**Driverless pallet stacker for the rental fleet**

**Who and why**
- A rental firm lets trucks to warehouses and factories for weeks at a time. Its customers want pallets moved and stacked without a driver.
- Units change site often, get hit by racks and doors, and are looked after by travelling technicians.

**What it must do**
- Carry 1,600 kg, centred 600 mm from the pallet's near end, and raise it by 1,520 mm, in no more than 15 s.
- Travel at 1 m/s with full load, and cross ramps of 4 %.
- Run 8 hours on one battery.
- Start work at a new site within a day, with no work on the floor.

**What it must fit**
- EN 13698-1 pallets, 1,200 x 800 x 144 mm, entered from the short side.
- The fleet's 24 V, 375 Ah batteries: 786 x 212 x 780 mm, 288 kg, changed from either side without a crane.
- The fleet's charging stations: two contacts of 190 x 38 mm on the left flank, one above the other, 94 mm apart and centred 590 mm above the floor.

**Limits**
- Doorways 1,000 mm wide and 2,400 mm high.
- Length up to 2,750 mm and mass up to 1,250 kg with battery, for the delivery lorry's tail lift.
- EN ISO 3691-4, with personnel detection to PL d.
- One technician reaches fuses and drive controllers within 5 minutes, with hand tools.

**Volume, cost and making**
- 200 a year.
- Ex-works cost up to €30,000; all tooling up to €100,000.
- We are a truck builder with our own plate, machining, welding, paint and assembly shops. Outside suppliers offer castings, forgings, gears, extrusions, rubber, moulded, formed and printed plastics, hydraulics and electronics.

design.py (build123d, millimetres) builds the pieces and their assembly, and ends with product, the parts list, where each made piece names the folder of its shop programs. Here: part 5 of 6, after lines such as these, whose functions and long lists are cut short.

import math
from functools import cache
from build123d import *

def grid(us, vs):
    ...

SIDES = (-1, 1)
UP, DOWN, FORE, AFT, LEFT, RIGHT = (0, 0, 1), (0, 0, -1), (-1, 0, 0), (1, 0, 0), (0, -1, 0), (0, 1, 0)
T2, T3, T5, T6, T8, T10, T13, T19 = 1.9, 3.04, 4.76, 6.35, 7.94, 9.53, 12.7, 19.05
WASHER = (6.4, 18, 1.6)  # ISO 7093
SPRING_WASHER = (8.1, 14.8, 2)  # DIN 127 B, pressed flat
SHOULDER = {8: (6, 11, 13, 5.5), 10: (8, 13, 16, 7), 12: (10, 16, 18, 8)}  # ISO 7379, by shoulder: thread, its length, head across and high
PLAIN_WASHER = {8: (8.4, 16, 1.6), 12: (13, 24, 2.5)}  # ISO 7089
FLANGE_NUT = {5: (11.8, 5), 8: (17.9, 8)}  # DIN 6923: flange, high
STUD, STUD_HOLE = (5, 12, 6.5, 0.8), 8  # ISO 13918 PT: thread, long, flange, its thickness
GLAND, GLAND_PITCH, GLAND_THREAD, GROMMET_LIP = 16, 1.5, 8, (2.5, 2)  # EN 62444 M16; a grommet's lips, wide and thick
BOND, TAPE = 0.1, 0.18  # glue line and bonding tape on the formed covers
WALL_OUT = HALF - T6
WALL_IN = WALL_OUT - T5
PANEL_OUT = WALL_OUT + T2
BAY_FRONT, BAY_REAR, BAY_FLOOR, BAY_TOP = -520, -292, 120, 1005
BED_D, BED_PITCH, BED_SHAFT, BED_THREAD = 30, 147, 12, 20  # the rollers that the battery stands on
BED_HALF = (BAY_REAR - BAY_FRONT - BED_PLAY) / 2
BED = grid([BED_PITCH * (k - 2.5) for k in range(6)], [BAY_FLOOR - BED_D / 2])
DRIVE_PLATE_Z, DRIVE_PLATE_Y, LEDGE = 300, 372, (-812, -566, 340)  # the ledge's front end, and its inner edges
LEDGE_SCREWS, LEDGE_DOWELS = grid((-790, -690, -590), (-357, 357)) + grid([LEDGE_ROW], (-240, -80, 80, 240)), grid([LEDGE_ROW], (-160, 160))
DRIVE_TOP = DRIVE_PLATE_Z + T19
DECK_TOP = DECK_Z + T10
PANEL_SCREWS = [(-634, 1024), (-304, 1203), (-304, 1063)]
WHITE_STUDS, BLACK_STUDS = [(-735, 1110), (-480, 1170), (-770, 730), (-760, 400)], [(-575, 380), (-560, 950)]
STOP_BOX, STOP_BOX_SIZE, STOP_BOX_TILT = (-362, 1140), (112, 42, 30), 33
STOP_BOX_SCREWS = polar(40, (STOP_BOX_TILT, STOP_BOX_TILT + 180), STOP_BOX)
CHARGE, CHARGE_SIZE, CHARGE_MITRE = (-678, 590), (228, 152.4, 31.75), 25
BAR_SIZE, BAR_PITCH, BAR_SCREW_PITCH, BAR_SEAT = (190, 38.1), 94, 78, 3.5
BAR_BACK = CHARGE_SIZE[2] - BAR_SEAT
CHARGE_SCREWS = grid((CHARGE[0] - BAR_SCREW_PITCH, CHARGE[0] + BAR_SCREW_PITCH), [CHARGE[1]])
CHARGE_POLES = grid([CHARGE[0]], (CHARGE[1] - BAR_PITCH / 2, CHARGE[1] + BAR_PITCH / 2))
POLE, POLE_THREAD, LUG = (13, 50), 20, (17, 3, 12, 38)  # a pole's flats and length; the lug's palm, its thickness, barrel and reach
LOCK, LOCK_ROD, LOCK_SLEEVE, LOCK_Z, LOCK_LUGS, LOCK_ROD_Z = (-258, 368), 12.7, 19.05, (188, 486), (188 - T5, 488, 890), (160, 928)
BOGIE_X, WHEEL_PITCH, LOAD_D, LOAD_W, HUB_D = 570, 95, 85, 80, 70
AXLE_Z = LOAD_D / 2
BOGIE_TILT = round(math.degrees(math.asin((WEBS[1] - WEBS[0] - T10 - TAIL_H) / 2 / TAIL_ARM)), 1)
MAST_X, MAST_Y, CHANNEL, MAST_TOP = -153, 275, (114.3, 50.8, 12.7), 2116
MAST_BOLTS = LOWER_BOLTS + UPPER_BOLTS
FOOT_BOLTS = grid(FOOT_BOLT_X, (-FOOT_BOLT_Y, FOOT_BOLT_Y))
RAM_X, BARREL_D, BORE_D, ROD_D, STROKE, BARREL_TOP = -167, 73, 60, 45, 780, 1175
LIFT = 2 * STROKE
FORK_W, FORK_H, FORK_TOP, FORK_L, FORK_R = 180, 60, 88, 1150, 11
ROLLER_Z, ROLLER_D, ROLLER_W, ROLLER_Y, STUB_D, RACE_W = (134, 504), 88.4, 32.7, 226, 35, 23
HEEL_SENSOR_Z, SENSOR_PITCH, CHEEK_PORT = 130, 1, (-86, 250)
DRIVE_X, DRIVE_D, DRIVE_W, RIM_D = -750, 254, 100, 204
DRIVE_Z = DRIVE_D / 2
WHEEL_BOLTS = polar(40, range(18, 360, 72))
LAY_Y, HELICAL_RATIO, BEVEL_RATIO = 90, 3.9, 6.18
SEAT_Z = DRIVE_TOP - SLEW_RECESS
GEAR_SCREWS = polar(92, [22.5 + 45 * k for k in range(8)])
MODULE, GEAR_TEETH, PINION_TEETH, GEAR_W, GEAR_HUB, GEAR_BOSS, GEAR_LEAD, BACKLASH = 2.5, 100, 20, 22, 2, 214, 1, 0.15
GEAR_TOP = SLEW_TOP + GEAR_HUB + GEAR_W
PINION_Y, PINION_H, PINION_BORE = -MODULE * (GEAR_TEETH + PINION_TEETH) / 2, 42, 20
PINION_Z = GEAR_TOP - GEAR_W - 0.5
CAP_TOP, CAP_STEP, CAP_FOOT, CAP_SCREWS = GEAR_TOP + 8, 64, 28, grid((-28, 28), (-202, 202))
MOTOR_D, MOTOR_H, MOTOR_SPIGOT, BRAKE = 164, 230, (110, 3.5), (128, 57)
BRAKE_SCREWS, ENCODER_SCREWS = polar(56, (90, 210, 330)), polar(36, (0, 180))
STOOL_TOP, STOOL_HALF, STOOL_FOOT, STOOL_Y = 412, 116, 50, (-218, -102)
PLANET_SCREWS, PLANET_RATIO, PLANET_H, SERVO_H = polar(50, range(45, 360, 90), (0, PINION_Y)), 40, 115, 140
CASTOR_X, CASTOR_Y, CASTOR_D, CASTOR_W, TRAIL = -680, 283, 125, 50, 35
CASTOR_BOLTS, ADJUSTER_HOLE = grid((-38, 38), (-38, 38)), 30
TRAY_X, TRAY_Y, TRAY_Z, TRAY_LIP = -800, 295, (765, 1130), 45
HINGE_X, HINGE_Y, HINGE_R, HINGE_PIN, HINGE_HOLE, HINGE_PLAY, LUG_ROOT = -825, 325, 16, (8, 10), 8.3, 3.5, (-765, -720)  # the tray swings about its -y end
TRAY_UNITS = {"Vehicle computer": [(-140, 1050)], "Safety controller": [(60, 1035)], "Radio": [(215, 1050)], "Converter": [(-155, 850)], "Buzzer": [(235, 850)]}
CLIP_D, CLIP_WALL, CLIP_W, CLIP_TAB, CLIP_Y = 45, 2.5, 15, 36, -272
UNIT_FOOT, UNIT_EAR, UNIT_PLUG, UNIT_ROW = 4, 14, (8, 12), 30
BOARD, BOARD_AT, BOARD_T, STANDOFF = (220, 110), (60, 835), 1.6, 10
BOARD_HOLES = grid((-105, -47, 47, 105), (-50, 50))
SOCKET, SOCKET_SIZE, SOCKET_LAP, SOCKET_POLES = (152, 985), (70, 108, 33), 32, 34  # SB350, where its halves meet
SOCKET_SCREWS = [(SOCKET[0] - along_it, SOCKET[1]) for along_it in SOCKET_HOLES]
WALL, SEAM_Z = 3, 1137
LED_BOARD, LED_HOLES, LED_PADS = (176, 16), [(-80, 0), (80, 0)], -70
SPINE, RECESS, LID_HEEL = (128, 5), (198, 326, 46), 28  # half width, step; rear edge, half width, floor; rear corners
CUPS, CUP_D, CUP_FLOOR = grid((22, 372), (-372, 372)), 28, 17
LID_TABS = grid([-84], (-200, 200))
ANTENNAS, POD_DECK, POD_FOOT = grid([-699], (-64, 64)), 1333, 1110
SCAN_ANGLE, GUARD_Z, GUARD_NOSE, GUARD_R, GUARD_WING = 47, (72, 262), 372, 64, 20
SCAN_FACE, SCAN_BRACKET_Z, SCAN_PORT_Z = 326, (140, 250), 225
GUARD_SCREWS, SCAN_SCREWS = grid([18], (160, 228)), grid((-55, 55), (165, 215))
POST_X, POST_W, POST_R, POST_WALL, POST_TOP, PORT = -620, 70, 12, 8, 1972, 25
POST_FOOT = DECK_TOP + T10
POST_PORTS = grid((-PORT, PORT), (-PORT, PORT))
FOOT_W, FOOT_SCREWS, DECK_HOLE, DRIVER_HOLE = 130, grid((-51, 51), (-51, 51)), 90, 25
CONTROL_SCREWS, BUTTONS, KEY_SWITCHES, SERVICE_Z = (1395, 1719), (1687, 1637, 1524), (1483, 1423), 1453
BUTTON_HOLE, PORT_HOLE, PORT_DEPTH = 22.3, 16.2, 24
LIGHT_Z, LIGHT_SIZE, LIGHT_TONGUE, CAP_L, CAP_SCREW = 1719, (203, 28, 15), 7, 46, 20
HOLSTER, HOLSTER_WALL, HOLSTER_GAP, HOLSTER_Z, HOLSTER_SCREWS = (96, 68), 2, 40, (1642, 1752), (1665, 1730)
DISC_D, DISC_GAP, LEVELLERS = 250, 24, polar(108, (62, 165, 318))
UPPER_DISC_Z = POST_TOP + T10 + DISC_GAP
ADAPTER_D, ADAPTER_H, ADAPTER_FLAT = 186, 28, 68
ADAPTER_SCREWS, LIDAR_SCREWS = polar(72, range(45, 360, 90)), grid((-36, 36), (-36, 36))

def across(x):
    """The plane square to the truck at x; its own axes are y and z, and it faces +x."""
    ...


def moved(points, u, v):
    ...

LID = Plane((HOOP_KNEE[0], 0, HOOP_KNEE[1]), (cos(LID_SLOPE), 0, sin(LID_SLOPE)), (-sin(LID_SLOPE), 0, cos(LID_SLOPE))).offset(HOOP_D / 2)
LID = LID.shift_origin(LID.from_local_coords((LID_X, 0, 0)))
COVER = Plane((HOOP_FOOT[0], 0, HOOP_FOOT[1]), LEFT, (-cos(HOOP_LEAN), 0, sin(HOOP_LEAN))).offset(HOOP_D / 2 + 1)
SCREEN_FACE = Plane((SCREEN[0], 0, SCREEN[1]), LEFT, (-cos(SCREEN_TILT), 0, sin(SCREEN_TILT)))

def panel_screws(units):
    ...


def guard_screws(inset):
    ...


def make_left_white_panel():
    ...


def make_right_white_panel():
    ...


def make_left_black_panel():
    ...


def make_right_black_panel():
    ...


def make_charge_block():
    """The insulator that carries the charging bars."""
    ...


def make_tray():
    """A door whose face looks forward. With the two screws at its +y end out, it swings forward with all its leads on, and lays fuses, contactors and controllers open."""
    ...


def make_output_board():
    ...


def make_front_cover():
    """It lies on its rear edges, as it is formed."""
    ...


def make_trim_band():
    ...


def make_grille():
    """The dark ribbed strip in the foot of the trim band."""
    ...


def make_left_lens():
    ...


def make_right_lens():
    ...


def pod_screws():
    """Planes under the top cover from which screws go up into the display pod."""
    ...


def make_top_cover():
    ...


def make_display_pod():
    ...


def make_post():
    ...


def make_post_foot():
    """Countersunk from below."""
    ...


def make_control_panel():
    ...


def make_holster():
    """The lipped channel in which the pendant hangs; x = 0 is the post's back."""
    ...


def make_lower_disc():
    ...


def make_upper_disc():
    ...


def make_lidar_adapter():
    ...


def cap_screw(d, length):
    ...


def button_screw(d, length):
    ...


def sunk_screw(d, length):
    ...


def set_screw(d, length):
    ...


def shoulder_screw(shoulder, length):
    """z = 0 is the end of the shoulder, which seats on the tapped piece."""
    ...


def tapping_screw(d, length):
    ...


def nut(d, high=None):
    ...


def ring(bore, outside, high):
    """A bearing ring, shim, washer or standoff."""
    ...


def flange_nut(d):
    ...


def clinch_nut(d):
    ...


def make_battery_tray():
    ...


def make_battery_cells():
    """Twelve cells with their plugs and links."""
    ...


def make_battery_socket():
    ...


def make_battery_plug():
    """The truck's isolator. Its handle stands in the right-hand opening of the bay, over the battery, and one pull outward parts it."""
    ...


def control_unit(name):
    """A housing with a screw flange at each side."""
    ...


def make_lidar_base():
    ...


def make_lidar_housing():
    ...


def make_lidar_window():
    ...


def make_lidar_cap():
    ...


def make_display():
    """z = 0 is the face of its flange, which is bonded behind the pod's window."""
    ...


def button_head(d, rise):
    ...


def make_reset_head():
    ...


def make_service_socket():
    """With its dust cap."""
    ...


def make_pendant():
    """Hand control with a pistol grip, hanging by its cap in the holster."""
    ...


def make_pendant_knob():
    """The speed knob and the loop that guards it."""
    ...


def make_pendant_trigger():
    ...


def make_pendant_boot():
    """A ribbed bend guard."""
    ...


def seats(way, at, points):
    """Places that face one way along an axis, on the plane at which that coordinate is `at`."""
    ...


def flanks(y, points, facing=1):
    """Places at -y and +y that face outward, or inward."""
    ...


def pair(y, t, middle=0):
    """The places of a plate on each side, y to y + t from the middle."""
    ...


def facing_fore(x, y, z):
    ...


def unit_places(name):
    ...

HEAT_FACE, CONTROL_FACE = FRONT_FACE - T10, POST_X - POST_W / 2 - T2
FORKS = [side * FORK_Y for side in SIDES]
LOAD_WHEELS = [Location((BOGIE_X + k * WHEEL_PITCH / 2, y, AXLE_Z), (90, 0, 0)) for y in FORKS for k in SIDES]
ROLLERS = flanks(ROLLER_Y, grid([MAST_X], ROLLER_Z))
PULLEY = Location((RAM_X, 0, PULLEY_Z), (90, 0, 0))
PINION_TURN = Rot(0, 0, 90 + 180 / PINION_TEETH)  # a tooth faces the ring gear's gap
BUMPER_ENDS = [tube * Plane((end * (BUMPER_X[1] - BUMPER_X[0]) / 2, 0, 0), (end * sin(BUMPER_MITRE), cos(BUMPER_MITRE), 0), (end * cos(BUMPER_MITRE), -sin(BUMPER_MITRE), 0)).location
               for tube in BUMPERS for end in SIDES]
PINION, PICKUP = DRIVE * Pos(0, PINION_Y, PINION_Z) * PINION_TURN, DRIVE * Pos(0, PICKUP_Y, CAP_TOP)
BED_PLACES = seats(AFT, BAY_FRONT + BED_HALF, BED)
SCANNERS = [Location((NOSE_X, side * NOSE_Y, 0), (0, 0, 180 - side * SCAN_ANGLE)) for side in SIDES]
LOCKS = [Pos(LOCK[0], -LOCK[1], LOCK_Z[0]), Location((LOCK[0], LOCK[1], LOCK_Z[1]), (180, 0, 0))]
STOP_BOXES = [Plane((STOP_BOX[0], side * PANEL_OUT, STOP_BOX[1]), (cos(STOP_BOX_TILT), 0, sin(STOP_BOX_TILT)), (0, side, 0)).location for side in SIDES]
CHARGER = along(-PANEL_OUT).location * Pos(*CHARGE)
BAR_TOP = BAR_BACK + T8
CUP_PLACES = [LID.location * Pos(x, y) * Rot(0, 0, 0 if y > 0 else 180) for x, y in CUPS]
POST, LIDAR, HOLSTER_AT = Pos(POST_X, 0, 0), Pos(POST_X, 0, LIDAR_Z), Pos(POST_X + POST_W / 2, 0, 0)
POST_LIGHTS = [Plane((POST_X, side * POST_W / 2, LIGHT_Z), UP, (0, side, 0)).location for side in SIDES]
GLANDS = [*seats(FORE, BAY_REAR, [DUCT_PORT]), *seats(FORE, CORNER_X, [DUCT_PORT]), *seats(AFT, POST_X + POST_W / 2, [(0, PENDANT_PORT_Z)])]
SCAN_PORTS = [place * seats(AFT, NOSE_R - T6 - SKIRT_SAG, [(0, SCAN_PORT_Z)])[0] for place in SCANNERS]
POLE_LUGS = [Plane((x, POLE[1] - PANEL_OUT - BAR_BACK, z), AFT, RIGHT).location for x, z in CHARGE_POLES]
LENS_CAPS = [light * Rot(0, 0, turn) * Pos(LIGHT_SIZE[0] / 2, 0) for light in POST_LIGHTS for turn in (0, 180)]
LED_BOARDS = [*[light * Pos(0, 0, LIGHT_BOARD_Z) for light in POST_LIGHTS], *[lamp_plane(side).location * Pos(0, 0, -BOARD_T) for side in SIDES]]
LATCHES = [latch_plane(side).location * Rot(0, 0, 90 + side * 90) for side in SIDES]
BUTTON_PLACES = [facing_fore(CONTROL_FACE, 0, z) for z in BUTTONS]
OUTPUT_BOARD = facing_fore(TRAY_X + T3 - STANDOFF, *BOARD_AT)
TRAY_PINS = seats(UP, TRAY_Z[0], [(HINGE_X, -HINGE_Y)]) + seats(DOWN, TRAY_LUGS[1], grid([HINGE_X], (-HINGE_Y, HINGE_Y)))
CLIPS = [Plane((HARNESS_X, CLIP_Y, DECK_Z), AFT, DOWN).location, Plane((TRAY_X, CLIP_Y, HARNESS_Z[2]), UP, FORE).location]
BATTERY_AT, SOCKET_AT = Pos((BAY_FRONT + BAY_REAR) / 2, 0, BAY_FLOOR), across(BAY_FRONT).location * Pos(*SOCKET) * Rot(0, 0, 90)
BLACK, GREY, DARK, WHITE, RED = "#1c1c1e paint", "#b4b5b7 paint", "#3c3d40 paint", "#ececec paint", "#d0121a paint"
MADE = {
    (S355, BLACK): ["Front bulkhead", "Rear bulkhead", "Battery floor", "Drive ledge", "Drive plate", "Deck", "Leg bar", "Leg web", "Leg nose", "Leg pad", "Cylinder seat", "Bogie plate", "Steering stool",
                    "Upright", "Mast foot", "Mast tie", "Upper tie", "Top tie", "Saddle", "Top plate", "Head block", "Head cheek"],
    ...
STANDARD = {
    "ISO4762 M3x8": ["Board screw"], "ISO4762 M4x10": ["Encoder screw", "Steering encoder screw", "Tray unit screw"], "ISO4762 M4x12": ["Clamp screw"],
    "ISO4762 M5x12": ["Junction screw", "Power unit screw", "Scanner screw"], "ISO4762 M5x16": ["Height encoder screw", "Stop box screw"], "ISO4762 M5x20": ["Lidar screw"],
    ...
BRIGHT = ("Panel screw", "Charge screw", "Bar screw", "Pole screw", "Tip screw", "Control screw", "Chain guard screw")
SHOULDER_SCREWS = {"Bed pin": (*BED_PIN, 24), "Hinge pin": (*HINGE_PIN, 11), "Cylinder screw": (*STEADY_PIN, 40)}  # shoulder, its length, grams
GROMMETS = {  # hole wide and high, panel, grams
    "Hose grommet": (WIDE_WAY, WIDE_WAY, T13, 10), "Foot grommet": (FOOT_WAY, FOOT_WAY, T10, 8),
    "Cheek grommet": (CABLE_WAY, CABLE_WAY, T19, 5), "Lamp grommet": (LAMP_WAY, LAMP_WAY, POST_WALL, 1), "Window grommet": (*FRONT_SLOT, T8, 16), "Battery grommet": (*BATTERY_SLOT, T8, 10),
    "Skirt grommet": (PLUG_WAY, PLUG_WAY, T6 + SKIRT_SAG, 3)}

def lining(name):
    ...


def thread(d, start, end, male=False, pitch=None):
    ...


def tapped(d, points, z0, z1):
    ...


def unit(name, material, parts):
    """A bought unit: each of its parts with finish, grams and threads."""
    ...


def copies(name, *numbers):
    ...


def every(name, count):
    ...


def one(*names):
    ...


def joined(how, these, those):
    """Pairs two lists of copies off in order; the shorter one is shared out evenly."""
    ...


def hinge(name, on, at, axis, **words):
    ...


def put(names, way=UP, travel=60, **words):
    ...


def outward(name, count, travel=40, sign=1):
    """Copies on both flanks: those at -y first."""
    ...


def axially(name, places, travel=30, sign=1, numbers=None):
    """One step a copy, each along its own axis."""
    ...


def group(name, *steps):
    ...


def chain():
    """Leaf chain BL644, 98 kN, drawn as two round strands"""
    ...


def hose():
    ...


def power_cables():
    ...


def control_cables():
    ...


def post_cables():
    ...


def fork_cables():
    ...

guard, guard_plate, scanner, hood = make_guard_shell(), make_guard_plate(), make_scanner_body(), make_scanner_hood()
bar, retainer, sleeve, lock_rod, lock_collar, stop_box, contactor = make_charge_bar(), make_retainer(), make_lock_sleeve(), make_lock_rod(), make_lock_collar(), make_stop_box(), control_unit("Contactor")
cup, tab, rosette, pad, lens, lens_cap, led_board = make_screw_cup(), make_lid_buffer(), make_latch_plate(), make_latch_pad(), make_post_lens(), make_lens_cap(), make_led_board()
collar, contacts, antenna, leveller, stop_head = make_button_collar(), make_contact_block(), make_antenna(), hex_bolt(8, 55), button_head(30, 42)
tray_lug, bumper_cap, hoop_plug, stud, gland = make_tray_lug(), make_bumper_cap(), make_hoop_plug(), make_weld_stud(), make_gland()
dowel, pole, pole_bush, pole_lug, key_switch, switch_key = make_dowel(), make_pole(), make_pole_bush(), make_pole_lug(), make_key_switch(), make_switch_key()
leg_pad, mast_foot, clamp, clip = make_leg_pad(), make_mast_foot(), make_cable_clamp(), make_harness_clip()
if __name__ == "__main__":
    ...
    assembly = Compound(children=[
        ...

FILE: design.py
        Pos() * make_tray(),  # Tray-1
        *[seat * shoulder_screw(*HINGE_PIN) for seat in TRAY_PINS],  # Hinge pin
        Pos(HINGE_X, HINGE_Y, TRAY_Z[0] + T3) * cap_screw(6, 12),  # Tray screw-1
        *[seat * clinch_nut(4) for seat in seats(AFT, TRAY_X + T3, panel_screws(TRAY_UNITS))],  # Tray nut
        *[place * clip for place in CLIPS],  # Harness clip
        *[place * Pos(CLIP_TAB, 0, CLIP_WALL) * cap_screw(6, 12) for place in CLIPS],  # Clip screw
        CLIPS[1] * seats(DOWN, -T3, [(CLIP_TAB, 0)])[0] * clinch_nut(6),  # Clip nut-1
        unit_places("Vehicle computer")[0] * control_unit("Vehicle computer"),  # Vehicle computer-1
        unit_places("Safety controller")[0] * control_unit("Safety controller"),  # Safety controller-1
        unit_places("Radio")[0] * control_unit("Radio"),  # Radio-1
        unit_places("Converter")[0] * control_unit("Converter"),  # Converter-1
        unit_places("Buzzer")[0] * control_unit("Buzzer"),  # Buzzer-1
        *[seat * cap_screw(4, 10) for seat in seats(FORE, TRAY_X - UNIT_FOOT, panel_screws(TRAY_UNITS))],  # Tray unit screw
        *[seat * ring(3, 4.2, STANDOFF) for seat in seats(FORE, TRAY_X + T3, moved(BOARD_HOLES, *BOARD_AT))],  # Standoff
        OUTPUT_BOARD * make_output_board(),  # Output board-1
        *[seat * cap_screw(3, 8) for seat in seats(FORE, TRAY_X + T3 - STANDOFF - BOARD_T, moved(BOARD_HOLES, *BOARD_AT))],  # Board screw
        BATTERY_AT * make_battery_tray(),  # Battery tray-1
        BATTERY_AT * make_battery_cells(),  # Battery cells-1
        SOCKET_AT * make_battery_socket(),  # Battery socket-1
        SOCKET_AT * make_battery_plug(),  # Battery plug-1
        *[seat * cap_screw(6, 40) for seat in seats(AFT, BAY_FRONT + SOCKET_SIZE[2], SOCKET_SCREWS)],  # Socket screw
        *[place * retainer for place in LOCKS],  # Retainer
        *[place * sleeve for place in LOCKS],  # Lock sleeve
        *[Location((LOCK[0], side * LOCK[1], 0), (0, 0, 90 + side * 90)) * lock_rod for side in SIDES],  # Lock rod
        *[Pos(LOCK[0], side * LOCK[1], LOCK_LUGS[2] + T5) * lock_collar for side in SIDES],  # Lock collar
        *[seat * set_screw(5, 6) for seat in seats(AFT, LOCK[0] + LOCK_ROD / 2 + 6, grid((-LOCK[1], LOCK[1]), [LOCK_LUGS[2] + T5 + 5]))],  # Collar screw

        pair(WALL_OUT, T2)[0] * make_left_white_panel(),  # Left white panel-1
        pair(WALL_OUT, T2)[1] * make_right_white_panel(),  # Right white panel-1
        pair(WALL_OUT, T2)[0] * make_left_black_panel(),  # Left black panel-1
        pair(WALL_OUT, T2)[1] * make_right_black_panel(),  # Right black panel-1
        *[seat * stud for seat in flanks(WALL_OUT, WHITE_STUDS, -1)],  # White stud
        *[seat * stud for seat in flanks(WALL_OUT, BLACK_STUDS, -1)],  # Black stud
        *[seat * flange_nut(5) for seat in flanks(WALL_IN, WHITE_STUDS + BLACK_STUDS, -1)],  # Panel nut
        *[seat * button_screw(6, 12) for seat in flanks(PANEL_OUT, PANEL_SCREWS)],  # Panel screw
        *[place * stop_box for place in STOP_BOXES],  # Side stop box
        *[place * Pos(36, 0, STOP_BOX_SIZE[2] - 11) * button_head(30, 34) for place in STOP_BOXES],  # Side stop head
        *[seat * cap_screw(5, 16) for seat in flanks(WALL_IN, STOP_BOX_SCREWS, -1)],  # Stop box screw
        CHARGER * make_charge_block(),  # Charge block-1
        *[CHARGER * Pos(0, side * BAR_PITCH / 2, BAR_BACK) * bar for side in SIDES],  # Charge bar
        *[CHARGER * seat * sunk_screw(8, 25) for seat in seats(UP, BAR_TOP, grid((-BAR_SCREW_PITCH, BAR_SCREW_PITCH), (-BAR_PITCH / 2, BAR_PITCH / 2)))],  # Bar screw
        *[seat * sunk_screw(8, 25) for seat in seats(LEFT, -PANEL_OUT - BAR_TOP, CHARGE_POLES)],  # Pole screw
        *[seat * pole for seat in seats(RIGHT, -PANEL_OUT - BAR_BACK, CHARGE_POLES)],  # Pole
        *[seat * pole_bush for seat in seats(LEFT, -PANEL_OUT, CHARGE_POLES)],  # Pole bush
        *[place * pole_lug for place in POLE_LUGS],  # Pole lug
        *[place * Pos(0, 0, LUG[1]) * ring(*PLAIN_WASHER[8]) for place in POLE_LUGS],  # Lug washer
        *[place * Pos(0, 0, LUG[1] + PLAIN_WASHER[8][2]) * ring(*SPRING_WASHER) for place in POLE_LUGS],  # Lug spring washer
        *[place * Pos(0, 0, LUG[1] + PLAIN_WASHER[8][2] + SPRING_WASHER[2]) * cap_screw(8, 20) for place in POLE_LUGS],  # Lug screw
        *[seat * sunk_screw(8, 50) for seat in seats(LEFT, -PANEL_OUT - CHARGE_SIZE[2], CHARGE_SCREWS)],  # Charge screw

        *[seat * flange_nut(8) for seat in seats(RIGHT, -WALL_IN, CHARGE_SCREWS)],  # Charge nut
        *[place * scanner for place in SCANNERS],  # Safety scanner
        *[place * Pos(GUARD_NOSE, 0) * hood for place in SCANNERS],  # Scanner hood
        *[place * seat * cap_screw(5, 12) for place in SCANNERS for seat in seats(AFT, SCAN_FACE + 6, SCAN_SCREWS)],  # Scanner screw
        *[place * guard for place in SCANNERS],  # Guard shell
        *[place * Pos(0, 0, z) * guard_plate for place in SCANNERS for z in (GUARD_Z[0] - T3, GUARD_Z[1])],  # Guard plate
        *[place * seat.location * button_screw(5, 10) for place in SCANNERS for seat in guard_screws(0)],  # Guard screw

        COVER.location * make_front_cover(),  # Front cover-1
        Pos() * make_trim_band(),  # Trim band-1
        Pos() * make_grille(),  # Grille-1
        Pos() * make_left_lens(),  # Left lens-1
        Pos() * make_right_lens(),  # Right lens-1
        *[place * Pos(0, 0, BOND) * rosette for place in LATCHES],  # Latch plate
        *[place * Pos(0, 0, -WALL - 3) * pad for place in LATCHES],  # Latch pad
        *[place * Pos(0, 0, BOND + 2) * ring(*WASHER) for place in LATCHES],  # Latch washer
        *[place * Pos(0, 0, BOND + 2 + WASHER[2]) * button_screw(6, 16) for place in LATCHES],  # Latch screw
        LID.location * make_top_cover(),  # Top cover-1
        *[place * Pos(0, 0, T6) * cup for place in CUP_PLACES],  # Screw cup
        *[place * Pos(0, 0, T6 + CUP_FLOOR) * ring(*WASHER) for place in CUP_PLACES],  # Lid washer
        *[place * Pos(0, 0, T6 + CUP_FLOOR + WASHER[2]) * button_screw(6, 25) for place in CUP_PLACES],  # Lid screw
        *[LID.location * Pos(x, y, RECESS[2]) * tab for x, y in LID_TABS],  # Lid buffer
        LID.location * make_display_pod(),  # Display pod-1
        *[LID.location * seat.location * tapping_screw(4.2, 16) for seat in pod_screws()],  # Pod screw
        SCREEN_FACE.offset(-WALL - BOND).location * make_display(),  # Display-1
        *[seat * antenna for seat in seats(UP, POD_DECK, ANTENNAS)],  # Antenna
        *[seat * nut(12, 6) for seat in seats(DOWN, POD_DECK - WALL, ANTENNAS)],  # Antenna nut

        POST * make_post(),  # Post-1
        *[place * Pos(LED_PADS, 0, -POST_WALL) * lining("Lamp grommet") for place in POST_LIGHTS],  # Lamp grommet
        POST * Pos(0, 0, DECK_TOP) * lining("Foot grommet"),  # Foot grommet-1
        POST * Pos(0, 0, DECK_TOP) * make_post_foot(),  # Post foot-1
        *[POST * seat * sunk_screw(6, 25) for seat in seats(DOWN, DECK_TOP, POST_PORTS) + seats(UP, POST_TOP + T10, POST_PORTS)],  # Post screw
        *[POST * seat * ring(*PLAIN_WASHER[8]) for seat in seats(UP, POST_FOOT, FOOT_SCREWS)],  # Foot washer
        *[POST * seat * cap_screw(8, 20) for seat in seats(UP, POST_FOOT + PLAIN_WASHER[8][2], FOOT_SCREWS)],  # Foot screw
        across(CONTROL_FACE).location * make_control_panel(),  # Control panel-1
        *[seat * button_screw(4, 8) for seat in seats(FORE, CONTROL_FACE, grid([0], CONTROL_SCREWS))],  # Control screw
        BUTTON_PLACES[0] * collar,  # Stop collar-1
        BUTTON_PLACES[0] * stop_head,  # Stop head-1
        BUTTON_PLACES[1] * collar,  # Halt collar-1
        BUTTON_PLACES[1] * stop_head,  # Halt head-1
        BUTTON_PLACES[2] * collar,  # Reset collar-1
        BUTTON_PLACES[2] * make_reset_head(),  # Reset head-1
        BUTTON_PLACES[0] * contacts,  # Stop contacts-1
        BUTTON_PLACES[1] * contacts,  # Halt contacts-1
        BUTTON_PLACES[2] * contacts,  # Reset contacts-1
        facing_fore(CONTROL_FACE, 0, SERVICE_Z) * make_service_socket(),  # Service socket-1
        seats(AFT, CONTROL_FACE + T2, [(0, SERVICE_Z)])[0] * ring(16, 22, 5),  # Socket ring-1
        *[facing_fore(CONTROL_FACE, 0, z) * key_switch for z in KEY_SWITCHES],  # Key switch
        *[facing_fore(CONTROL_FACE, 0, z) * switch_key for z in KEY_SWITCHES],  # Switch key
        *[seat * ring(16, 22, 5) for seat in seats(AFT, CONTROL_FACE + T2, grid([0], KEY_SWITCHES))],  # Switch ring
        *[place * lens for place in POST_LIGHTS],  # Post lens
        *[place * lens_cap for place in LENS_CAPS],  # Lens cap
        *[place * Pos(CAP_SCREW, 0, 6) * button_screw(4, 12) for place in LENS_CAPS],  # Lens screw
        *[place * led_board for place in LED_BOARDS],  # LED board
        *[place * seat * tapping_screw(2.9, 9.5) for place in LED_BOARDS for seat in seats(DOWN, 0, LED_HOLES)],  # LED screw
        HOLSTER_AT * make_holster(),  # Holster-1
        *[HOLSTER_AT * seat * button_screw(5, 10) for seat in seats(AFT, HOLSTER_WALL, grid([0], HOLSTER_SCREWS))],  # Holster screw
        HOLSTER_AT * make_pendant(),  # Pendant-1
        HOLSTER_AT * make_pendant_knob(),  # Pendant knob-1
        HOLSTER_AT * make_pendant_trigger(),  # Pendant trigger-1
        HOLSTER_AT * make_pendant_boot(),  # Pendant boot-1
        POST * Pos(0, 0, POST_TOP) * make_lower_disc(),  # Lower disc-1
        POST * Pos(0, 0, UPPER_DISC_Z) * make_upper_disc(),  # Upper disc-1
        *[POST * seat * leveller for seat in seats(UP, UPPER_DISC_Z + T10, LEVELLERS)],  # Levelling bolt
        *[POST * seat * nut(8) for way, z in ((DOWN, UPPER_DISC_Z), (UP, POST_TOP + T10), (DOWN, POST_TOP)) for seat in seats(way, z, LEVELLERS)],  # Levelling nut
        LIDAR * Pos(0, 0, -ADAPTER_H) * make_lidar_adapter(),  # Lidar adapter-1
        *[POST * seat * cap_screw(6, 20) for seat in seats(DOWN, UPPER_DISC_Z, ADAPTER_SCREWS)],  # Adapter screw
        *[LIDAR * seat * cap_screw(5, 20) for seat in seats(DOWN, -10, LIDAR_SCREWS)],  # Lidar screw
        LIDAR * make_lidar_base(),  # Lidar base-1
        LIDAR * make_lidar_housing(),  # Lidar housing-1
        LIDAR * make_lidar_window(),  # Lidar window-1
        LIDAR * make_lidar_cap(),  # Lidar cap-1
    ])

    GEARBOX = "upright drive gearbox, helical and bevel, 24.1:1, 400 N m, 1560 kg wheel load"
    BOUGHT = {
        **unit(GEARBOX, "cast iron", {"Gearbox housing": (DARK, 27000, *tapped(10, GEAR_SCREWS, SEAT_Z, SEAT_Z - 24))}),
        **unit(GEARBOX, "steel", {"Gearbox input": ("steel", 400), "Gearbox lay shaft": ("steel", 2600),
                                  "Gearbox wheel shaft": ("steel", 5200, *tapped(12, WHEEL_BOLTS, 30, 55)), "Gearbox taper bearing": ("steel", 330)}),
        **unit("drive wheel 254 x 100, polyurethane on steel, 5 bolts", "steel", {"Drive rim": (DARK, 7500)}),
        **unit("drive wheel 254 x 100, polyurethane on steel, 5 bolts", "TPU", {"Drive tyre": ("#e0a030 plastic", 2000)}),
        **unit("four-point slewing ring bearing 160 x 295 x 35, sealed", "steel", {"Slewing ring outer": ("steel", 6400), "Slewing ring inner": ("steel", 5700)}),
        **unit("induction motor 24 V 2.5 kW, 3350 rpm, 7.1 N m", "steel", {"Traction stator": (BLACK, 17000, *tapped(6, BRAKE_SCREWS, MOTOR_H, MOTOR_H - 18)), "Traction rotor": ("steel", 8500)}),
        **unit("motor brake, closed by springs, 16 N m, 24 V 30 W coil, with encoder seat", "steel", {"Brake body": ("zinc steel", 3200, *tapped(4, ENCODER_SCREWS, BRAKE[1], BRAKE[1] - 10)), "Brake disc": ("steel", 300)}),
        **unit("safety encoder 24 V, sin/cos, 1024 lines, PL d, with keyed hollow shaft and a second output for the drive", "aluminium", {"Traction encoder": ("aluminium", 260), "Encoder hub": ("steel", 35)}),
        **unit("split cable clamp with rubber insert for six leads of 5 to 11 mm, for a 44 mm hole", "PA6", {"Cable clamp": ("black plastic", 60)}),
        **unit("rubber-lined P-clip 45 x 15, DIN 3016", "steel", {"Harness clip": ("zinc steel", 25)}),
        **unit("safety encoder 24 V, absolute, multi-turn, PL d, with sprung pinion of 20 teeth, module 2.5", "aluminium", {"Steering encoder": ("aluminium", 420), "Encoder pinion": ("black plastic", 45)}),
        **unit("servo motor 24 V 750 W, 2.39 N m, absolute encoder, with planetary gearbox 40:1", "steel",
               {"Steering servo case": (BLACK, 4300), "Steering servo rotor": ("steel", 900), "Steering servo output": ("steel", 1700)}),
        **unit("parallel key DIN6885 A 6 x 6 x 36, steel C45", "steel", {"Pinion key": ("steel", 10)}),
        **unit("sprung swivel castor 125 x 50, 400 kg, preload adjustable and set to 1 kN", "steel", {"Castor mount": ("zinc steel", 3300, *tapped(12, CASTOR_BOLTS, DRIVE_PLATE_Z, DRIVE_PLATE_Z - 16)), "Castor fork": ("zinc steel", 1900), "Castor wheel": ("#e0a030 plastic", 1500)}),
        **unit("shaft collar 12.7 x 25.4 x 10", "steel", {"Lock collar": ("zinc steel", 28, thread(5, (LOCK_ROD, 0, 5), (LOCK_ROD / 2, 0, 5)))}),
        **unit("large washer ISO 7093 6.4 x 18 x 1.6", "steel", {"Lid washer": ("zinc steel", 3), "Latch washer": ("zinc steel", 3)}),
        **{name: {"bought": f"shoulder screw {d} x {long}, M{SHOULDER[d][0]}, class 12.9, ISO 7379", "material": "steel", "finish": "blackened steel", "grams": grams,
                  "threads": [thread(SHOULDER[d][0], (0, 0, 0), (0, 0, -SHOULDER[d][1]), True)]} for name, (d, long, grams) in SHOULDER_SCREWS.items()},
        **unit("hexagon spacer 50 long, 13 across flats, M8 inside both ends, tinned brass", "brass",
               {"Pole": ("nickel", 45, thread(8, (0, 0, 0), (0, 0, POLE_THREAD)), thread(8, (0, 0, POLE[1]), (0, 0, POLE[1] - POLE_THREAD)))}),
        **unit("spring washer for M8, DIN 127 B", "spring steel", {"Lug spring washer": ("zinc steel", 2)}),
        **unit("cable lug M8, 35 mm2", "copper", {"Pole lug": ("copper", 15)}),
        **unit("conveyor roller 30 x 218, 150 kg, zinc-plated, sealed bearings, shaft 226 long with M8 ends", "steel",
               {"Bed shaft": ("steel", 190, *[thread(8, (0, 0, side * BED_HALF), (0, 0, side * (BED_HALF - BED_THREAD))) for side in SIDES]), "Bed roller": ("zinc steel", 340)}),
        **unit("weld stud ISO 13918 PT M5 x 12, coppered steel", "steel", {name: ("steel", 2, thread(5, (0, 0, 1.5), (0, 0, STUD[1]), True)) for name in ("White stud", "Black stud")}),
        **unit("serrated flange nut M5, class 8, zinc plated, DIN 6923", "steel", {"Panel nut": ("zinc steel", 2, *tapped(5, [(0, 0)], 0, FLANGE_NUT[5][1]))}),
        **unit("serrated flange nut M8, class 8, zinc plated, DIN 6923", "steel", {"Charge nut": ("zinc steel", 8, *tapped(8, [(0, 0)], 0, FLANGE_NUT[8][1]))}),
        **unit("nylon gland M16 x 1.5 for cable of 4.5 to 10 mm", "PA6", {"Cable gland": ("black plastic", 6, thread(GLAND, (0, 0, 0), (0, 0, -GLAND_THREAD), True, GLAND_PITCH))}),
        **unit("gland lock nut M16 x 1.5, nylon", "PA6", {"Gland nut": ("black plastic", 1, thread(GLAND, (0, 0, 0), (0, 0, 5), pitch=GLAND_PITCH))}),
        **{name: {"bought": f"rubber grommet for a {wide if wide == high else f'{wide} x {high}'} mm hole, {panel:.0f} mm panel", "material": "rubber EPDM", "finish": "black rubber", "grams": grams}
           for name, (wide, high, panel, grams) in GROMMETS.items()},
        **unit("ribbed end plug for tube dia. 25.4, wall 1 to 2.5", "HDPE", {"Hoop plug": ("black plastic", 3)}),
        **unit("shim ring 20 x 28 x 2, steel, DIN 988", "steel", {"Wheel shim": ("steel", 5)}),
        **unit("flanged composite bush 20 x 23 x 9, flange 30", "steel", {"Bogie bush": ("bronze", 11)}),
        **unit("flanged composite bush 30 x 34 x 26, flange 42", "steel", {"Pulley bush": ("bronze", 48)}),
        **unit("shaft circlip DIN 471 35 x 1.5, groove 33 x 1.6", "spring steel", {"Roller circlip": ("blackened steel", 4)}),
        **unit("shaft circlip DIN 471 30 x 1.5, groove 28.6 x 1.6", "spring steel", {"Pulley circlip": ("blackened steel", 3)}),
        **unit("mast roller bearing 35 x 88.4, sealed", "steel", {"Mast roller": ("steel", 900), "Roller race": ("steel", 250)}),
        **unit("single-acting hydraulic cylinder 60 x 780, 150 bar, with chain-anchor lug, hose-burst valve and G3/8 elbow", "steel", {"Cylinder barrel": (BLACK, 14800), "Cylinder rod": ("chrome", 12000)}),
        **unit("leaf chain anchor M16 for BL644", "steel", {"Chain anchor": ("blackened steel", 330, thread(16, (0, 0, -26), (0, 0, 45), True))}),
        **unit("draw-wire encoder 2 m, CANopen, 24 V", "aluminium", {"Height encoder": (BLACK, 450)}),
        **unit("photoelectric sensor M12, 24 V", "brass", {name: ("black plastic", 25, thread(12, (0, 0, -36), (0, 0, 0), True, SENSOR_PITCH)) for name in ("Tip sensor", "Pallet sensor")}),
        **unit("lock nut M12 x 1, 4 thick", "brass", {name: ("zinc steel", 4, thread(12, (0, 0, 0), (0, 0, 4), pitch=SENSOR_PITCH)) for name in ("Sensor nut", "Switch nut")}),
        **unit("inductive safety sensor M12, 24 V, range 4 mm, two outputs, PL d", "brass", {"Mast switch": ("yellow plastic", 30, thread(12, (0, 0, -36), (0, 0, 0), True, SENSOR_PITCH))}),
        **unit("sensor junction box, 4 x M8, 24 V", "PA6", {"Junction box": ("black plastic", 90)}),
        **unit("hydraulic power pack 24 V 3 kW, 10 L/min, 150 bar, with a 5 L tank, check, relief, lowering and flow-control valves", "steel", {"Power pack": (DARK, 21000)}),
        **unit("AC traction motor controller 24 V 250 A, CAN, with a key input that pre-charges its DC link", "aluminium", {"Traction controller": ("black plastic", 1900)}),
        **unit("DC pump motor controller 24 V 250 A, CAN, with a key input that pre-charges its DC link", "aluminium", {"Pump controller": ("black plastic", 1800)}),
        **unit("servo controller 24 V 100 A, CAN, with a key input that pre-charges its DC link", "aluminium", {"Steering controller": ("black plastic", 900)}),
        **unit("contactor 24 V 400 A, 12 W coil, with mirror contact", "PA6", {"Contactor": ("black plastic", 780)}),
        **unit("covered fuse block 24 V: main 355 A, traction 250 A, pump 200 A, charging 125 A, steering 80 A, control 15 A", "PA6", {"Fuse block": ("black plastic", 720)}),
        **unit("vehicle computer 24 V 25 W, CAN and Ethernet", "aluminium", {"Vehicle computer": ("aluminium", 1500)}),
        **unit("safety controller 24 V 10 W, PL d, with encoder and read-back inputs", "PC", {"Safety controller": ("yellow plastic", 600)}),
        **unit("WLAN radio 24 V 5 W", "aluminium", {"Radio": ("aluminium", 280)}),
        **unit("DC/DC converter 24 V to 24 V, 240 W, common minus, with remote on/off", "aluminium", {"Converter": ("aluminium", 750)}),
        **unit("buzzer 24 V 1 W", "ABS", {"Buzzer": ("black plastic", 70)}),
        **unit("traction battery 24 V 375 Ah, lead-acid, in a steel tray", "steel", {"Battery tray": ("#2a2a2c paint", 53000), "Battery cells": ("dark grey plastic", 235000)}),
        **unit("battery connector SB350, 350 A on 70 mm2 leads, with pull handle", "PC", {"Battery socket": ("red plastic", 340), "Battery plug": ("red plastic", 430)}),
        **unit("emergency stop station, two contacts, 24 V", "PC", {"Side stop box": ("#d8b820 plastic", 140, *tapped(5, grid((-40, 40), [0]), 0, 13)), "Side stop head": ("red plastic", 15)}),
        **unit("safety laser scanner 24 V 5 W, 270 degrees, with pigtail and M12 plug", "aluminium", {"Safety scanner": ("#26262a plastic", 1000), "Scanner hood": ("#101012 plastic", 150)}),
        **unit("touch display 6.5 inch, 24 V 8 W", "PC", {"Display": ("#101412 plastic", 480)}),
        **unit("stub antenna 2.4 GHz, M12 stud", "ABS", {"Antenna": ("#202022 plastic", 60, thread(12, (0, 0, 0), (0, 0, -16), True))}),
        **unit("emergency stop button, 22 mm, two contacts, 24 V 3 A", "PA6", {"Stop collar": ("#d8b820 plastic", 15), "Stop head": ("red plastic", 15), "Stop contacts": ("black plastic", 30)}),
        **unit("mushroom push button, 22 mm, 24 V 3 A", "PA6", {"Halt collar": ("#d8b820 plastic", 15), "Halt head": ("black plastic", 15), "Halt contacts": ("black plastic", 30)}),
        **unit("push button, 22 mm, 24 V 3 A", "PA6", {"Reset collar": ("#b4b5b7 plastic", 15), "Reset head": ("#2050b0 plastic", 5), "Reset contacts": ("black plastic", 30)}),
        **unit("service socket M16 with dust cap and ring nut", "PA6", {"Service socket": ("black plastic", 18, thread(16, (0, 0, 0), (0, 0, -PORT_DEPTH), True, 1.5)),
                                                                            "Socket ring": ("black plastic", 2, thread(16, (0, 0, 0), (0, 0, 5), pitch=1.5))}),
        **unit("key switch M16, two contacts, 24 V 1 A, with key and ring nut", "PA6", {"Key switch": ("#3c3d40 plastic", 22, thread(16, (0, 0, 0), (0, 0, -PORT_DEPTH), True, 1.5)), "Switch key": ("nickel", 5),
                                                                                       "Switch ring": ("black plastic", 2, thread(16, (0, 0, 0), (0, 0, 5), pitch=1.5))}),
        **unit("hand pendant 24 V with two-channel enabling switch and coiled cord", "PA6", {"Pendant": ("#8e9094 plastic", 420), "Pendant knob": ("black plastic", 40), "Pendant trigger": ("#d8c820 plastic", 6), "Pendant boot": ("black plastic", 20)}),
        **unit("navigation lidar 24 V 12 W, 360 degrees, Ethernet", "aluminium", {"Lidar base": ("#2858a8 paint", 400, *tapped(5, LIDAR_SCREWS, 0, 14)), "Lidar housing": ("#6c7078 paint", 650),
                                                                                 "Lidar window": ("#c85858 plastic", 120), "Lidar cap": ("#8e9094 paint", 60)}),
    }
    BULKHEADS, WALLS, LEG_BARS, UPRIGHTS, CHEEKS = one("Front bulkhead", "Rear bulkhead"), every("Side wall", 2), every("Leg bar", 4), every("Upright", 2), every("Cheek", 2)
    GUARD_SEATS = [place * seat.location for place in SCANNERS for seat in guard_screws(0)]

    def wheel_steps(k):
        return [group(f"load wheel {k}", put(copies("Wheel hub", k)), {"put": copies("Load tyre", k), "in_place": "poured"},
                      put(copies("Wheel bearing inner", 2 * k - 1) + copies("Wheel bearing outer", 2 * k - 1), LEFT, 20), put(copies("Axle", k), RIGHT, 110),
                      put(copies("Wheel bearing inner", 2 * k) + copies("Wheel bearing outer", 2 * k), RIGHT, 30),
                      put(copies("Wheel shim", 2 * k - 1), LEFT, 15), put(copies("Wheel shim", 2 * k), RIGHT, 15))]

    def bogie_steps(k):
        a, b = 2 * k - 1, 2 * k
        return [*wheel_steps(a), *wheel_steps(b),
                group(f"bogie {k}", put(copies("Bogie plate", a)), put([f"@load wheel {a}"], RIGHT, 20), put([f"@load wheel {b}"], RIGHT, 20), put(copies("Bogie plate", b), RIGHT, 20),
                      put(copies("Bogie bush", a), LEFT, 15), put(copies("Bogie bush", b), RIGHT, 15)),
                {"put": [f"@bogie {k}"], "path": [[12, 0, 0], [0, 0, 100]]}, put(copies("Trunnion", a), LEFT, 35), put(copies("Trunnion", b), RIGHT, 35)]

    def anchor_steps(k):
        return [group(f"anchor {k}", put(copies("Chain anchor", k)), put(copies("Anchor nut", 2 * k - 1), DOWN)), put([f"@anchor {k}"]),
                {"put": copies("Anchor nut", 2 * k), "path": [[0, 0, -30], [0, 56, 0], [200 if k == 1 else -200, 0, 0]]}]

    def lamp_steps(k, name, way):
        return [group(f"lamp {k}", put([name]), *axially("LED board", LED_BOARDS, 15, -1, [k]), put(copies("LED screw", 2 * k - 1, 2 * k), -Plane(LED_BOARDS[k - 1]).z_dir, 15)), put([f"@lamp {k}"], way, 30)]

    def guard_steps(k):
        out = Plane(SCANNERS[k - 1]).x_dir
        return [put(copies("Safety scanner", k) + copies("Scanner hood", k), out, 30), put(copies("Scanner screw", *range(4 * k - 3, 4 * k + 1)), out, 20),
                group(f"guard {k}", put(copies("Guard plate", 2 * k - 1)), put(copies("Guard shell", k)), put(copies("Guard plate", 2 * k))), put([f"@guard {k}"], out, 180),
                *axially("Guard screw", GUARD_SEATS, 15, numbers=range(4 * k - 3, 4 * k + 1))]

    def lock_steps(k):
        side = SIDES[k - 1]
        return [group(f"gate {k}", put(copies("Retainer", k)), put(copies("Lock sleeve", k), AFT, 30)), put([f"@gate {k}"], (0, side, 0), 90),
                group(f"rod {k}", put(copies("Lock rod", k)), put(copies("Lock collar", k), DOWN, 760), put(copies("Collar screw", k), AFT, 10)),
                put([f"@rod {k}"], UP, 770, turn={"at": [LOCK[0], side * LOCK[1], LOCK_ROD_Z[1]], "axis": UP, "angle": side * 90})]

    product = {
        "name": "Laser-guided pallet stacker",
        "yearly": 200,
        "pieces": {**{name: {"folder": name.lower().replace(" ", "_"), "material": material, "finish": finish} for (material, finish), names in MADE.items() for name in names},
                   **{name: {"bought": size, **({"finish": "zinc steel"} if name in BRIGHT else {})} for size, names in STANDARD.items() for name in names}, **BOUGHT},
        "bodies": {
            "chassis": one("Front bulkhead"),
            "steering": [*one("Gearbox housing", "Slewing ring inner", "Ring gear", "Traction stator", "Brake body", "Traction encoder", "Clamp bracket", "Cable clamp"), *every("Gearbox taper bearing", 2),
                         *every("Gear screw", 8), *every("Motor screw", 4), *every("Brake screw", 3), *every("Encoder screw", 2), *every("Clamp nut", 2), *every("Clamp screw", 2)],
            "traction": [*one("Gearbox wheel shaft", "Drive rim", "Drive tyre"), *every("Wheel bolt", 5)],
            "lay shaft": one("Gearbox lay shaft"),
            "traction rotor": one("Traction rotor", "Gearbox input", "Brake disc", "Encoder hub"),
            "pinion": one("Pinion", "Pinion key", "Pinion screw", "Steering servo output"),
            "servo rotor": one("Steering servo rotor"),
            "encoder pinion": one("Encoder pinion"),
            "ram": [*one("Cylinder rod", "Head block", "Head screw", "Chain guard", "Pulley pin", "Keeper screw", "Pulley circlip"), *every("Head cheek", 2), *every("Chain guard screw", 2)],
            "pulley": [*one("Pulley"), *every("Pulley bush", 2)],
            "lift": [*one("Carriage plate", "Lower beam", "Upper beam", "Pallet sensor", "Junction box"), "Chain anchor-2", *copies("Anchor nut", 3, 4), *every("Sensor nut", 3),
                     *[copy for name in ("Cheek", "Cheek grommet", "Fork", "Fork tip", "Shank", "Tip holder", "Tip skid", "Tip housing", "Tip sensor", "Junction screw") for copy in every(name, 2)], *every("Tip screw", 4), *every("Skid screw", 8),
                     *[copy for name in ("Roller stub", "Roller race", "Roller circlip", "Side pad", "Pad screw", "Pad nut", "Doubler", "Heel plate") for copy in every(name, 4)]],
            **{f"mast roller {k}": copies("Mast roller", k) for k in range(1, 5)},
            **{f"bogie {k}": [*[copy for name in ("Bogie plate", "Bogie bush", "Axle") for copy in copies(name, 2 * k - 1, 2 * k)],
                              *[copy for name in ("Wheel bearing inner", "Wheel shim") for copy in copies(name, *range(4 * k - 3, 4 * k + 1))]] for k in (1, 2)},
            **{f"load wheel {k}": [*copies("Wheel hub", k), *copies("Load tyre", k), *copies("Wheel bearing outer", 2 * k - 1, 2 * k)] for k in range(1, 5)},
            **{f"castor {k}": copies("Castor fork", k) for k in (1, 2)},
            **{f"castor wheel {k}": copies("Castor wheel", k) for k in (1, 2)},
            **{f"bed roller {k}": copies("Bed roller", k) for k in range(1, len(BED) + 1)},
        },
        "joins": [
            *[join for plate in BULKHEADS for join in joined("weld", [plate], LEG_BARS + WALLS + one("Battery floor"))],
            *[join for plate in one("Drive ledge", "Deck") for join in joined("weld", [plate], WALLS + BULKHEADS[:1])],
            *[join for k in (1, 2) for part in (*copies("Leg web", 2 * k - 1, 2 * k), f"Leg nose-{k}") for join in joined("weld", [part], LEG_BARS[2 * k - 2 : 2 * k])],
            *joined("weld", one("Cylinder seat"), LEG_BARS[1:3] + BULKHEADS[1:]), *joined("weld", one("Battery floor"), WALLS + LEG_BARS), *joined("weld", every("Battery guide", 4), BULKHEADS), *joined("weld", every("Hoop", 2), WALLS),
            *joined("weld", one("Skirt"), WALLS + one("Nose plate") + every("Bumper", 2) + every("Cover rest", 2) + every("Scanner bracket", 2)), *joined("weld", one("Cable duct"), WALLS[:1]),
            *joined("weld", every("Lock lug", 6), BULKHEADS[1:]), *joined("weld", copies("Lid lug", 1, 3, 2, 4), every("Hoop", 2)), *joined("weld", every("Latch lug", 2), every("Hoop", 2)),
            *joined("weld", copies("Tray lug", 1, 3, 2, 4), WALLS), *joined("weld", every("Leg pad", 2), LEG_BARS[::3]), *joined("weld", every("Bumper cap", 4), every("Bumper", 2)),
            *[join for tie in one("Mast tie", "Upper tie", "Top tie") for join in joined("weld", [tie], UPRIGHTS)], *joined("weld", every("Mast foot", 2), UPRIGHTS),
            ["Saddle-1", "Upper tie-1", "weld"], ["Switch tab-1", "Upright-2", "weld"],
            *joined("weld", one("Head block"), every("Head cheek", 2)),
            *joined("weld", one("Carriage plate"), [*CHEEKS, *one("Lower beam", "Upper beam"), *every("Fork", 2), *every("Shank", 2), *every("Heel plate", 4)]),
            *[join for beam in one("Lower beam", "Upper beam") for join in joined("weld", [beam], CHEEKS)], *joined("weld", every("Roller stub", 4), CHEEKS),
            *[join for parts in (every("Fork tip", 2), every("Doubler", 4), every("Heel plate", 4), every("Tip holder", 2)) for join in joined("weld", parts, every("Fork", 2))],
            *joined("weld", copies("Heel plate", 2, 3), one("Lower beam")), *joined("weld", every("Tip holder", 2), every("Fork tip", 2)),
            *joined("weld", every("Guard plate", 4), every("Guard shell", 2)), *joined("weld", every("Retainer", 2), every("Lock sleeve", 2)),
            *joined("overmould", every("Load tyre", 4), every("Wheel hub", 4)), *joined("press", every("Wheel bearing outer", 8), every("Wheel hub", 4)),
            *[[f"Axle-{a}", f"Bogie plate-{b}", "press"] for k in (0, 2) for a, b in grid((k + 1, k + 2), (k + 1, k + 2))],
            *joined("press", every("Bogie bush", 4), every("Bogie plate", 4)), *joined("press", every("Pulley bush", 2), one("Pulley")),
            *joined("press", every("Roller race", 4), every("Roller stub", 4)), *joined("press", every("Hoop plug", 2), every("Hoop", 2)),
            *joined("press", every("Stool dowel", 2), one("Drive plate")), *joined("press", every("Plate dowel", 2), one("Drive ledge")),
            # These are clinched: the sheet flows into an undercut of the nut
            *joined("press", every("Standoff", len(BOARD_HOLES)) + every("Tray nut", len(panel_screws(TRAY_UNITS))) + one("Clip nut"), one("Tray")), *joined("press", every("Wall nut", 6), WALLS),
            *joined("press", every("Gear guard nut", 2), one("Gear guard")), *joined("press", every("Clamp nut", 2), one("Clamp bracket")),
            *joined("weld", every("White stud", 8), one("Left white panel", "Right white panel")), *joined("weld", every("Black stud", 4), one("Left black panel", "Right black panel")),
            *joined("glue", one("Front cover"), [*one("Trim band", "Grille", "Left lens", "Right lens"), *every("Latch plate", 2), *every("Latch pad", 2)]),
            *joined("glue", one("Top cover"), every("Screw cup", 4) + every("Lid buffer", 2)), ["Display-1", "Display pod-1", "glue"],
            *joined("rests", every("Lock collar", 2) + every("Lock sleeve", 2), copies("Lock lug", 3, 6, 1, 4)),
            *joined("snap", every("Roller circlip", 4), every("Roller stub", 4)), ["Pulley circlip-1", "Pulley pin-1", "snap"],
            ["Pendant-1", "Holster-1", "rests"],
        ],
        "joints": [
            hinge("steering", "chassis", (DRIVE_X, 0, DRIVE_TOP), UP, range=[-95, 95]),
            hinge("traction", "steering", (DRIVE_X, 0, DRIVE_Z), RIGHT),
            hinge("lay shaft", "steering", (DRIVE_X, LAY_Y, DRIVE_PLATE_Z), UP),
            hinge("traction rotor", "steering", (DRIVE_X, 0, GEAR_TOP), UP),
            hinge("pinion", "chassis", (DRIVE_X, PINION_Y, PINION_Z), UP),
            hinge("servo rotor", "chassis", (DRIVE_X, PINION_Y, STOOL_TOP + PLANET_H), UP),
            hinge("encoder pinion", "chassis", PICKUP.position, UP),
            {"name": "ram", "type": "slide", "on": "chassis", "moves": "ram", "at": [RAM_X, 0, BARREL_TOP], "axis": UP, "range": [0, STROKE]},
            {"name": "lift", "type": "slide", "on": "chassis", "moves": "lift", "at": [MAST_X, 0, ROLLER_Z[0]], "axis": UP, "range": [0, LIFT]},
            hinge("pulley", "ram", PULLEY.position, RIGHT),
            *[hinge(f"mast roller {k}", "lift", place.position, RIGHT) for k, place in enumerate(ROLLERS, 1)],
            *[hinge(f"bogie {k}", "chassis", (BOGIE_X, y, AXLE_Z), RIGHT, range=[-BOGIE_TILT, BOGIE_TILT]) for k, y in enumerate(FORKS, 1)],
            *[hinge(f"load wheel {k}", f"bogie {(k + 1) // 2}", place.position, RIGHT) for k, place in enumerate(LOAD_WHEELS, 1)],
            *[hinge(f"castor {k}", "chassis", (CASTOR_X, side * CASTOR_Y, 160), UP) for k, side in enumerate(SIDES, 1)],
            *[hinge(f"castor wheel {k}", f"castor {k}", (CASTOR_X + TRAIL, side * CASTOR_Y, CASTOR_D / 2), RIGHT) for k, side in enumerate(SIDES, 1)],
            *[hinge(f"bed roller {k}", "chassis", place.position, AFT) for k, place in enumerate(BED_PLACES, 1)],
        ],
        "stops": [{"joint": "ram", "at": at, "between": one("Cylinder rod", "Cylinder barrel")} for at in (0, STROKE)]
        + [{"joint": f"bogie {k}", "at": side * BOGIE_TILT, "between": copies("Bogie plate", 2 * k) + copies("Leg web", 2 * k - (side < 0))} for k in (1, 2) for side in SIDES],
        "couples": [
            {"follows": "pinion", "drive": "steering", "ratio": -GEAR_TEETH / PINION_TEETH, "between": one("Pinion", "Ring gear")},
            {"follows": "encoder pinion", "drive": "steering", "ratio": -GEAR_TEETH / PINION_TEETH, "between": one("Encoder pinion", "Ring gear")},
            {"follows": "servo rotor", "drive": "pinion", "ratio": PLANET_RATIO, "between": one("Steering servo rotor", "Steering servo output"), "unit": True},
            {"follows": "lay shaft", "drive": "traction", "ratio": BEVEL_RATIO, "between": one("Gearbox lay shaft", "Gearbox wheel shaft"), "unit": True},
            {"follows": "traction rotor", "drive": "lay shaft", "ratio": -HELICAL_RATIO, "between": one("Gearbox input", "Gearbox lay shaft"), "unit": True},
            {"follows": "lift", "drive": "ram", "ratio": 2, "cable": True},
        ],
        "drives": [
            {"joint": "steering", "by": one("Steering servo case", "Steering servo rotor"), "rated": 430, "peak": 860, "speed": 90},
            {"joint": "traction", "by": one("Traction stator", "Traction rotor"), "rated": 150, "peak": 400, "speed": 590, "brake": True},
            {"joint": "ram", "by": one("Cylinder barrel", "Cylinder rod"), "rated": 38000, "peak": 42000, "speed": 58, "brake": True},  # check valve and lowering valve hold it, not a brake
        ],
        "tools": [{"on": "Fork-1", "at": [600, 0, FORK_TOP], "payload_kg": 1600}],
        "rolls": {"along": AFT, "wheels": [["traction", "Drive tyre-1"], *[[f"load wheel {k}", f"Load tyre-{k}"] for k in range(1, 5)], *[[f"castor wheel {k}", f"Castor wheel-{k}"] for k in (1, 2)]], "driven_by": "traction"},
        "carries": [{"on": every("Fork", 2), "newtons": 15700}],
        "spec": {"grams": 1000000, "volts": 24, "run_hours": 8, "work": [{"drive": "ram", "by": "fluid", "out": "lift", "travel": LIFT, "newtons": 15700, "rated": 38000}]},
        # Rails and circuits
        # 24 V power, 350 A on 70 mm2: battery, plug with pull handle (the isolator), 355 A fuse, main contactors A and B in series, then a fuse for each drive. At rated load they take 325 A together;
        #   the vehicle computer holds their sum to 350 A, with 600 A for 5 s. Traction: 250 A fuse, 35 mm2, controller, three leads to the motor, and its encoder. Pump: 200 A fuse, 35 mm2, controller,
        #   two leads to the motor. Steering: 80 A fuse, 16 mm2, controller, 3 x 10 mm2 and an encoder cable to the servo.
        # Charging, 100 A on 35 mm2: the bars, a third contactor that the computer closes once docked, 125 A fuse, battery.
        # 24 V control, 10 A: 15 A fuse and converter, to the vehicle computer, the safety controller and the output board. The upper key switch turns the converter on; off, all contactors are open and the brake is on.
        # Key feed, 2 A, from the output board before all its relays: it runs the three controllers' logic, so that they stay on the bus through a stop, and charges their DC links through the resistors built into them.
        #   The main contactors close only once the controllers report that their links are charged.
        # Vehicle computer: CAN to the three controllers, the safety controller and the height encoder; lidar, display, radio, service socket, fork sensors and charging contactor, each on a socket of its own. It keeps the forks below 300 on ramps, and backs the truck only at pallet places.
        # Safety controller, two channels: both scanners, the three stop buttons, the pendant's enabling switch, the lower key switch (automatic or by hand), the safety encoders of traction and steering, and the mast switch.
        #   Unless that switch sees the carriage, with the forks less than 300 up, it stops the truck above 0.3 m/s or 30 degrees/s of steering; a broken lead reads as forks up. It also stops the truck when it backs above 0.3 m/s.
        # Output board, 6.3 A, force-guided relays. Channel A feeds contactor A and the plus of brake and lowering valve; channel B feeds contactor B, and closes the minus of both. Either one alone cuts the
        #   drives, sets the brake and ends a descent. The relays' break contacts and the contactors' mirror contacts are read back, and a stuck one bars the restart. The traction controller has a relay of its own in the brake's
        #   plus: it sets the brake at every standstill, also while the truck lifts, and frees it once the motor has torque. Suppressor diodes of 33 V let the brake close in about 0.05 s.
        #   The safety controller works and reads back the relay in the valve's plus, when the computer asks to lower. The computer works a transistor each for the left lamps, the right lamps and the buzzer.
        "cables": [*chain(), hose(), *power_cables(), *control_cables(), *post_cables(), *fork_cables()],

        "order": [
            # Screws without a serrated or second nut go in with medium thread locker
            # The chassis, in its welding jig; it is painted before plugs, glands and grommets go in
            put(copies("Leg web", 1, 3)), put(copies("Leg bar", 1, 3), LEFT, 20), put(copies("Leg bar", 2, 4), RIGHT, 20), put(copies("Leg web", 2, 4)), put(every("Leg nose", 2)), *outward("Leg pad", 2), put(one("Cylinder seat")),
            put(one("Battery floor")), *[step for k, (plate, way) in enumerate(zip(BULKHEADS, (AFT, FORE)), 1) for step in (
                group(f"bulkhead {k}", put([plate]), put(copies("Battery guide", 2 * k - 1, 2 * k), way, 20)), put([f"@bulkhead {k}"]))], put(one("Drive ledge"), FORE), put(one("Deck")),
            *[step for k, side in enumerate(SIDES, 1) for step in (
                group(f"wall {k}", put(copies("Side wall", k)), put(copies("Wall nut", *range(3 * k - 2, 3 * k + 1)), (0, -side, 0), 10)), put([f"@wall {k}"], (0, side, 0), 40))], put(every("Tray lug", 4), FORE, 40),
            group("skirt", put(one("Skirt")), put(one("Nose plate"), AFT)), put(["@skirt"], FORE, 700), *outward("Hoop", 2), *outward("Bumper", 2), put(every("Lock lug", 6), AFT, 120), put(one("Cable duct"), AFT),
            put(every("Lid lug", 4)), *axially("Latch lug", LATCHES, 20), put(every("Cover rest", 2)), *[put(copies("Scanner bracket", k), Plane(place).x_dir) for k, place in enumerate(SCANNERS, 1)],
            *axially("Bumper cap", BUMPER_ENDS, 10), put(every("Hoop plug", 2), LID.x_dir, 20), *axially("Cable gland", GLANDS, 12, numbers=(1, 2)), put(one("Gland nut"), AFT, 12),
            put(one("Hose grommet", "Window grommet", "Battery grommet"), AFT, 20), *axially("Skirt grommet", SCAN_PORTS, 15, -1),
            *[put(copies("Bed shaft", k) + copies("Bed roller", k)) for k in range(1, len(BED) + 1)], put(every("Bed screw", len(BED)), FORE, 30),
            {"put": one("Bed pin"), "path": [[32, 0, 0], [0, 120, 0]]}, put(every("Bed pin", len(BED))[1:], AFT, 32),
            # The drive plate comes finished from the mill
            put(every("Plate dowel", 2), UP, 25), {"put": one("Drive plate"), "path": [[0, 0, 60], [-600, 0, 0]]}, put(every("Ledge screw", len(LEDGE_SCREWS)), UP, 40), put(every("Stool dowel", 2), UP, 25),
            # Wheels
            *bogie_steps(1), *bogie_steps(2), put(every("Trunnion screw", 4), UP, 30),
            *[put([f"Castor {part}-{k}" for part in ("mount", "fork", "wheel")], DOWN, 320) for k in (1, 2)], put(every("Castor bolt", 8), UP, 45),
            # Drive and steering
            group("gearbox", put([*one("Gearbox housing", "Gearbox input", "Gearbox lay shaft", "Gearbox wheel shaft"), *every("Gearbox taper bearing", 2)]),
                  put(one("Drive rim", "Drive tyre"), LEFT, 120), put(every("Wheel bolt", 5), LEFT, 45)),
            put(one("Slewing ring outer", "Slewing ring inner"), UP, 40), put(every("Slewing screw", 12), UP, 60), put(["@gearbox"], DOWN, 400), put(one("Ring gear"), UP, 40), put(every("Gear screw", 8), UP, 95),
            group("gear guard", put(one("Gear guard")), put(every("Gear guard nut", 2), DOWN, 10)), put(["@gear guard"], UP, 80), put(every("Gear guard screw", len(CAP_SCREWS)), UP, 20),
            put(one("Steering encoder", "Encoder pinion"), UP, 40), put(every("Steering encoder screw", 2), UP, 90),
            put(one("Traction stator", "Traction rotor"), UP, 90), put(every("Motor screw", 4), UP, 360), put(one("Brake body", "Brake disc"), UP, 90),
            put(one("Traction encoder", "Encoder hub"), UP, 30), put(every("Encoder screw", 2), UP, 50),
            group("clamp bracket", put(one("Clamp bracket")), put(every("Clamp nut", 2), DOWN, 10)), put(["@clamp bracket"], UP, 50), put(every("Brake screw", 3), UP, 200),
            put(every("Cable clamp", 2), UP, 20), put(every("Clamp screw", 4), UP, 30),
            group("steering unit", put(one("Steering stool")), put(one("Steering servo case", "Steering servo rotor", "Steering servo output"), UP, 70), put(every("Servo screw", 4), UP, 25),
                  put(one("Pinion key"), PINION_TURN.x_axis.direction, 10), put(one("Pinion"), DOWN, 45), put(one("Pinion screw"), -PINION_TURN.y_axis.direction, 15)),
            put(["@steering unit"], UP, 400), put(every("Stool screw", 4), UP, 400),
            # Mast, cylinder and carriage
            group("mast", put(one("Mast tie", "Upper tie", "Top tie")), put(UPRIGHTS, AFT), *outward("Mast foot", 2), put(one("Saddle"), AFT), put(one("Switch tab"), FORE, 20),
                  put(one("Mast switch"), FORE, 30), put(one("Switch nut"), FORE, 35)),
            put(["@mast"], AFT, 100), put(every("Mast washer", len(MAST_BOLTS)), AFT, 10), put(every("Mast bolt", len(MAST_BOLTS)), AFT, 40),
            put(every("Mast foot washer", len(FOOT_BOLTS)), UP, 10), put(every("Mast foot bolt", len(FOOT_BOLTS)), UP, 50),
            {"put": one("Cylinder barrel", "Cylinder rod"), "path": [[0, 0, 20], [150, 0, 0]]}, put(every("Cylinder screw", 2), UP, 45), *anchor_steps(1),
            put(one("Height encoder")), put(every("Height encoder screw", 2), UP, 25),
            group("carriage", put(one("Carriage plate")), put(one("Lower beam", "Upper beam"), FORE), put(CHEEKS, FORE), *outward("Roller stub", 4), put(every("Fork", 2), DOWN, 100), put(every("Doubler", 4), DOWN),
                  put(every("Fork tip", 2), AFT), put(every("Tip holder", 2), DOWN, 40), put(every("Heel plate", 4), AFT, 100), put(every("Shank", 2), AFT, 100),
                  *outward("Cheek grommet", 2, 25), put(every("Tip skid", 2), DOWN, 20), put(every("Skid screw", 8), DOWN, 20),
                  *[step for k in (1, 2) for step in (group(f"tip {k}", put(copies("Tip housing", k)), put(copies("Tip sensor", k), AFT, 50), {"put": copies("Sensor nut", k), "path": [[-50, 0, 0], [0, 0, -45]]}), put([f"@tip {k}"], UP, 20))],
                  put(every("Tip screw", 4), UP, 55), put(one("Pallet sensor"), AFT, 50), put(copies("Sensor nut", 3), FORE, 45),
                  *[put(copies("Roller race", *ks) + copies("Mast roller", *ks), way, 40) for ks, way in (((1, 2), LEFT), ((3, 4), RIGHT))], *outward("Roller circlip", 4, 10),
                  *outward("Pad screw", 4, 55, -1), *outward("Pad nut", 4, 20, -1), *outward("Side pad", 4, 25),
                  put(one("Junction box"), FORE, 30), put(every("Junction screw", 2), FORE, 20), *anchor_steps(2)),
            put(["@carriage"], UP, MAST_TOP),
            group("pulley", put(one("Pulley")), *outward("Pulley bush", 2, 30)),
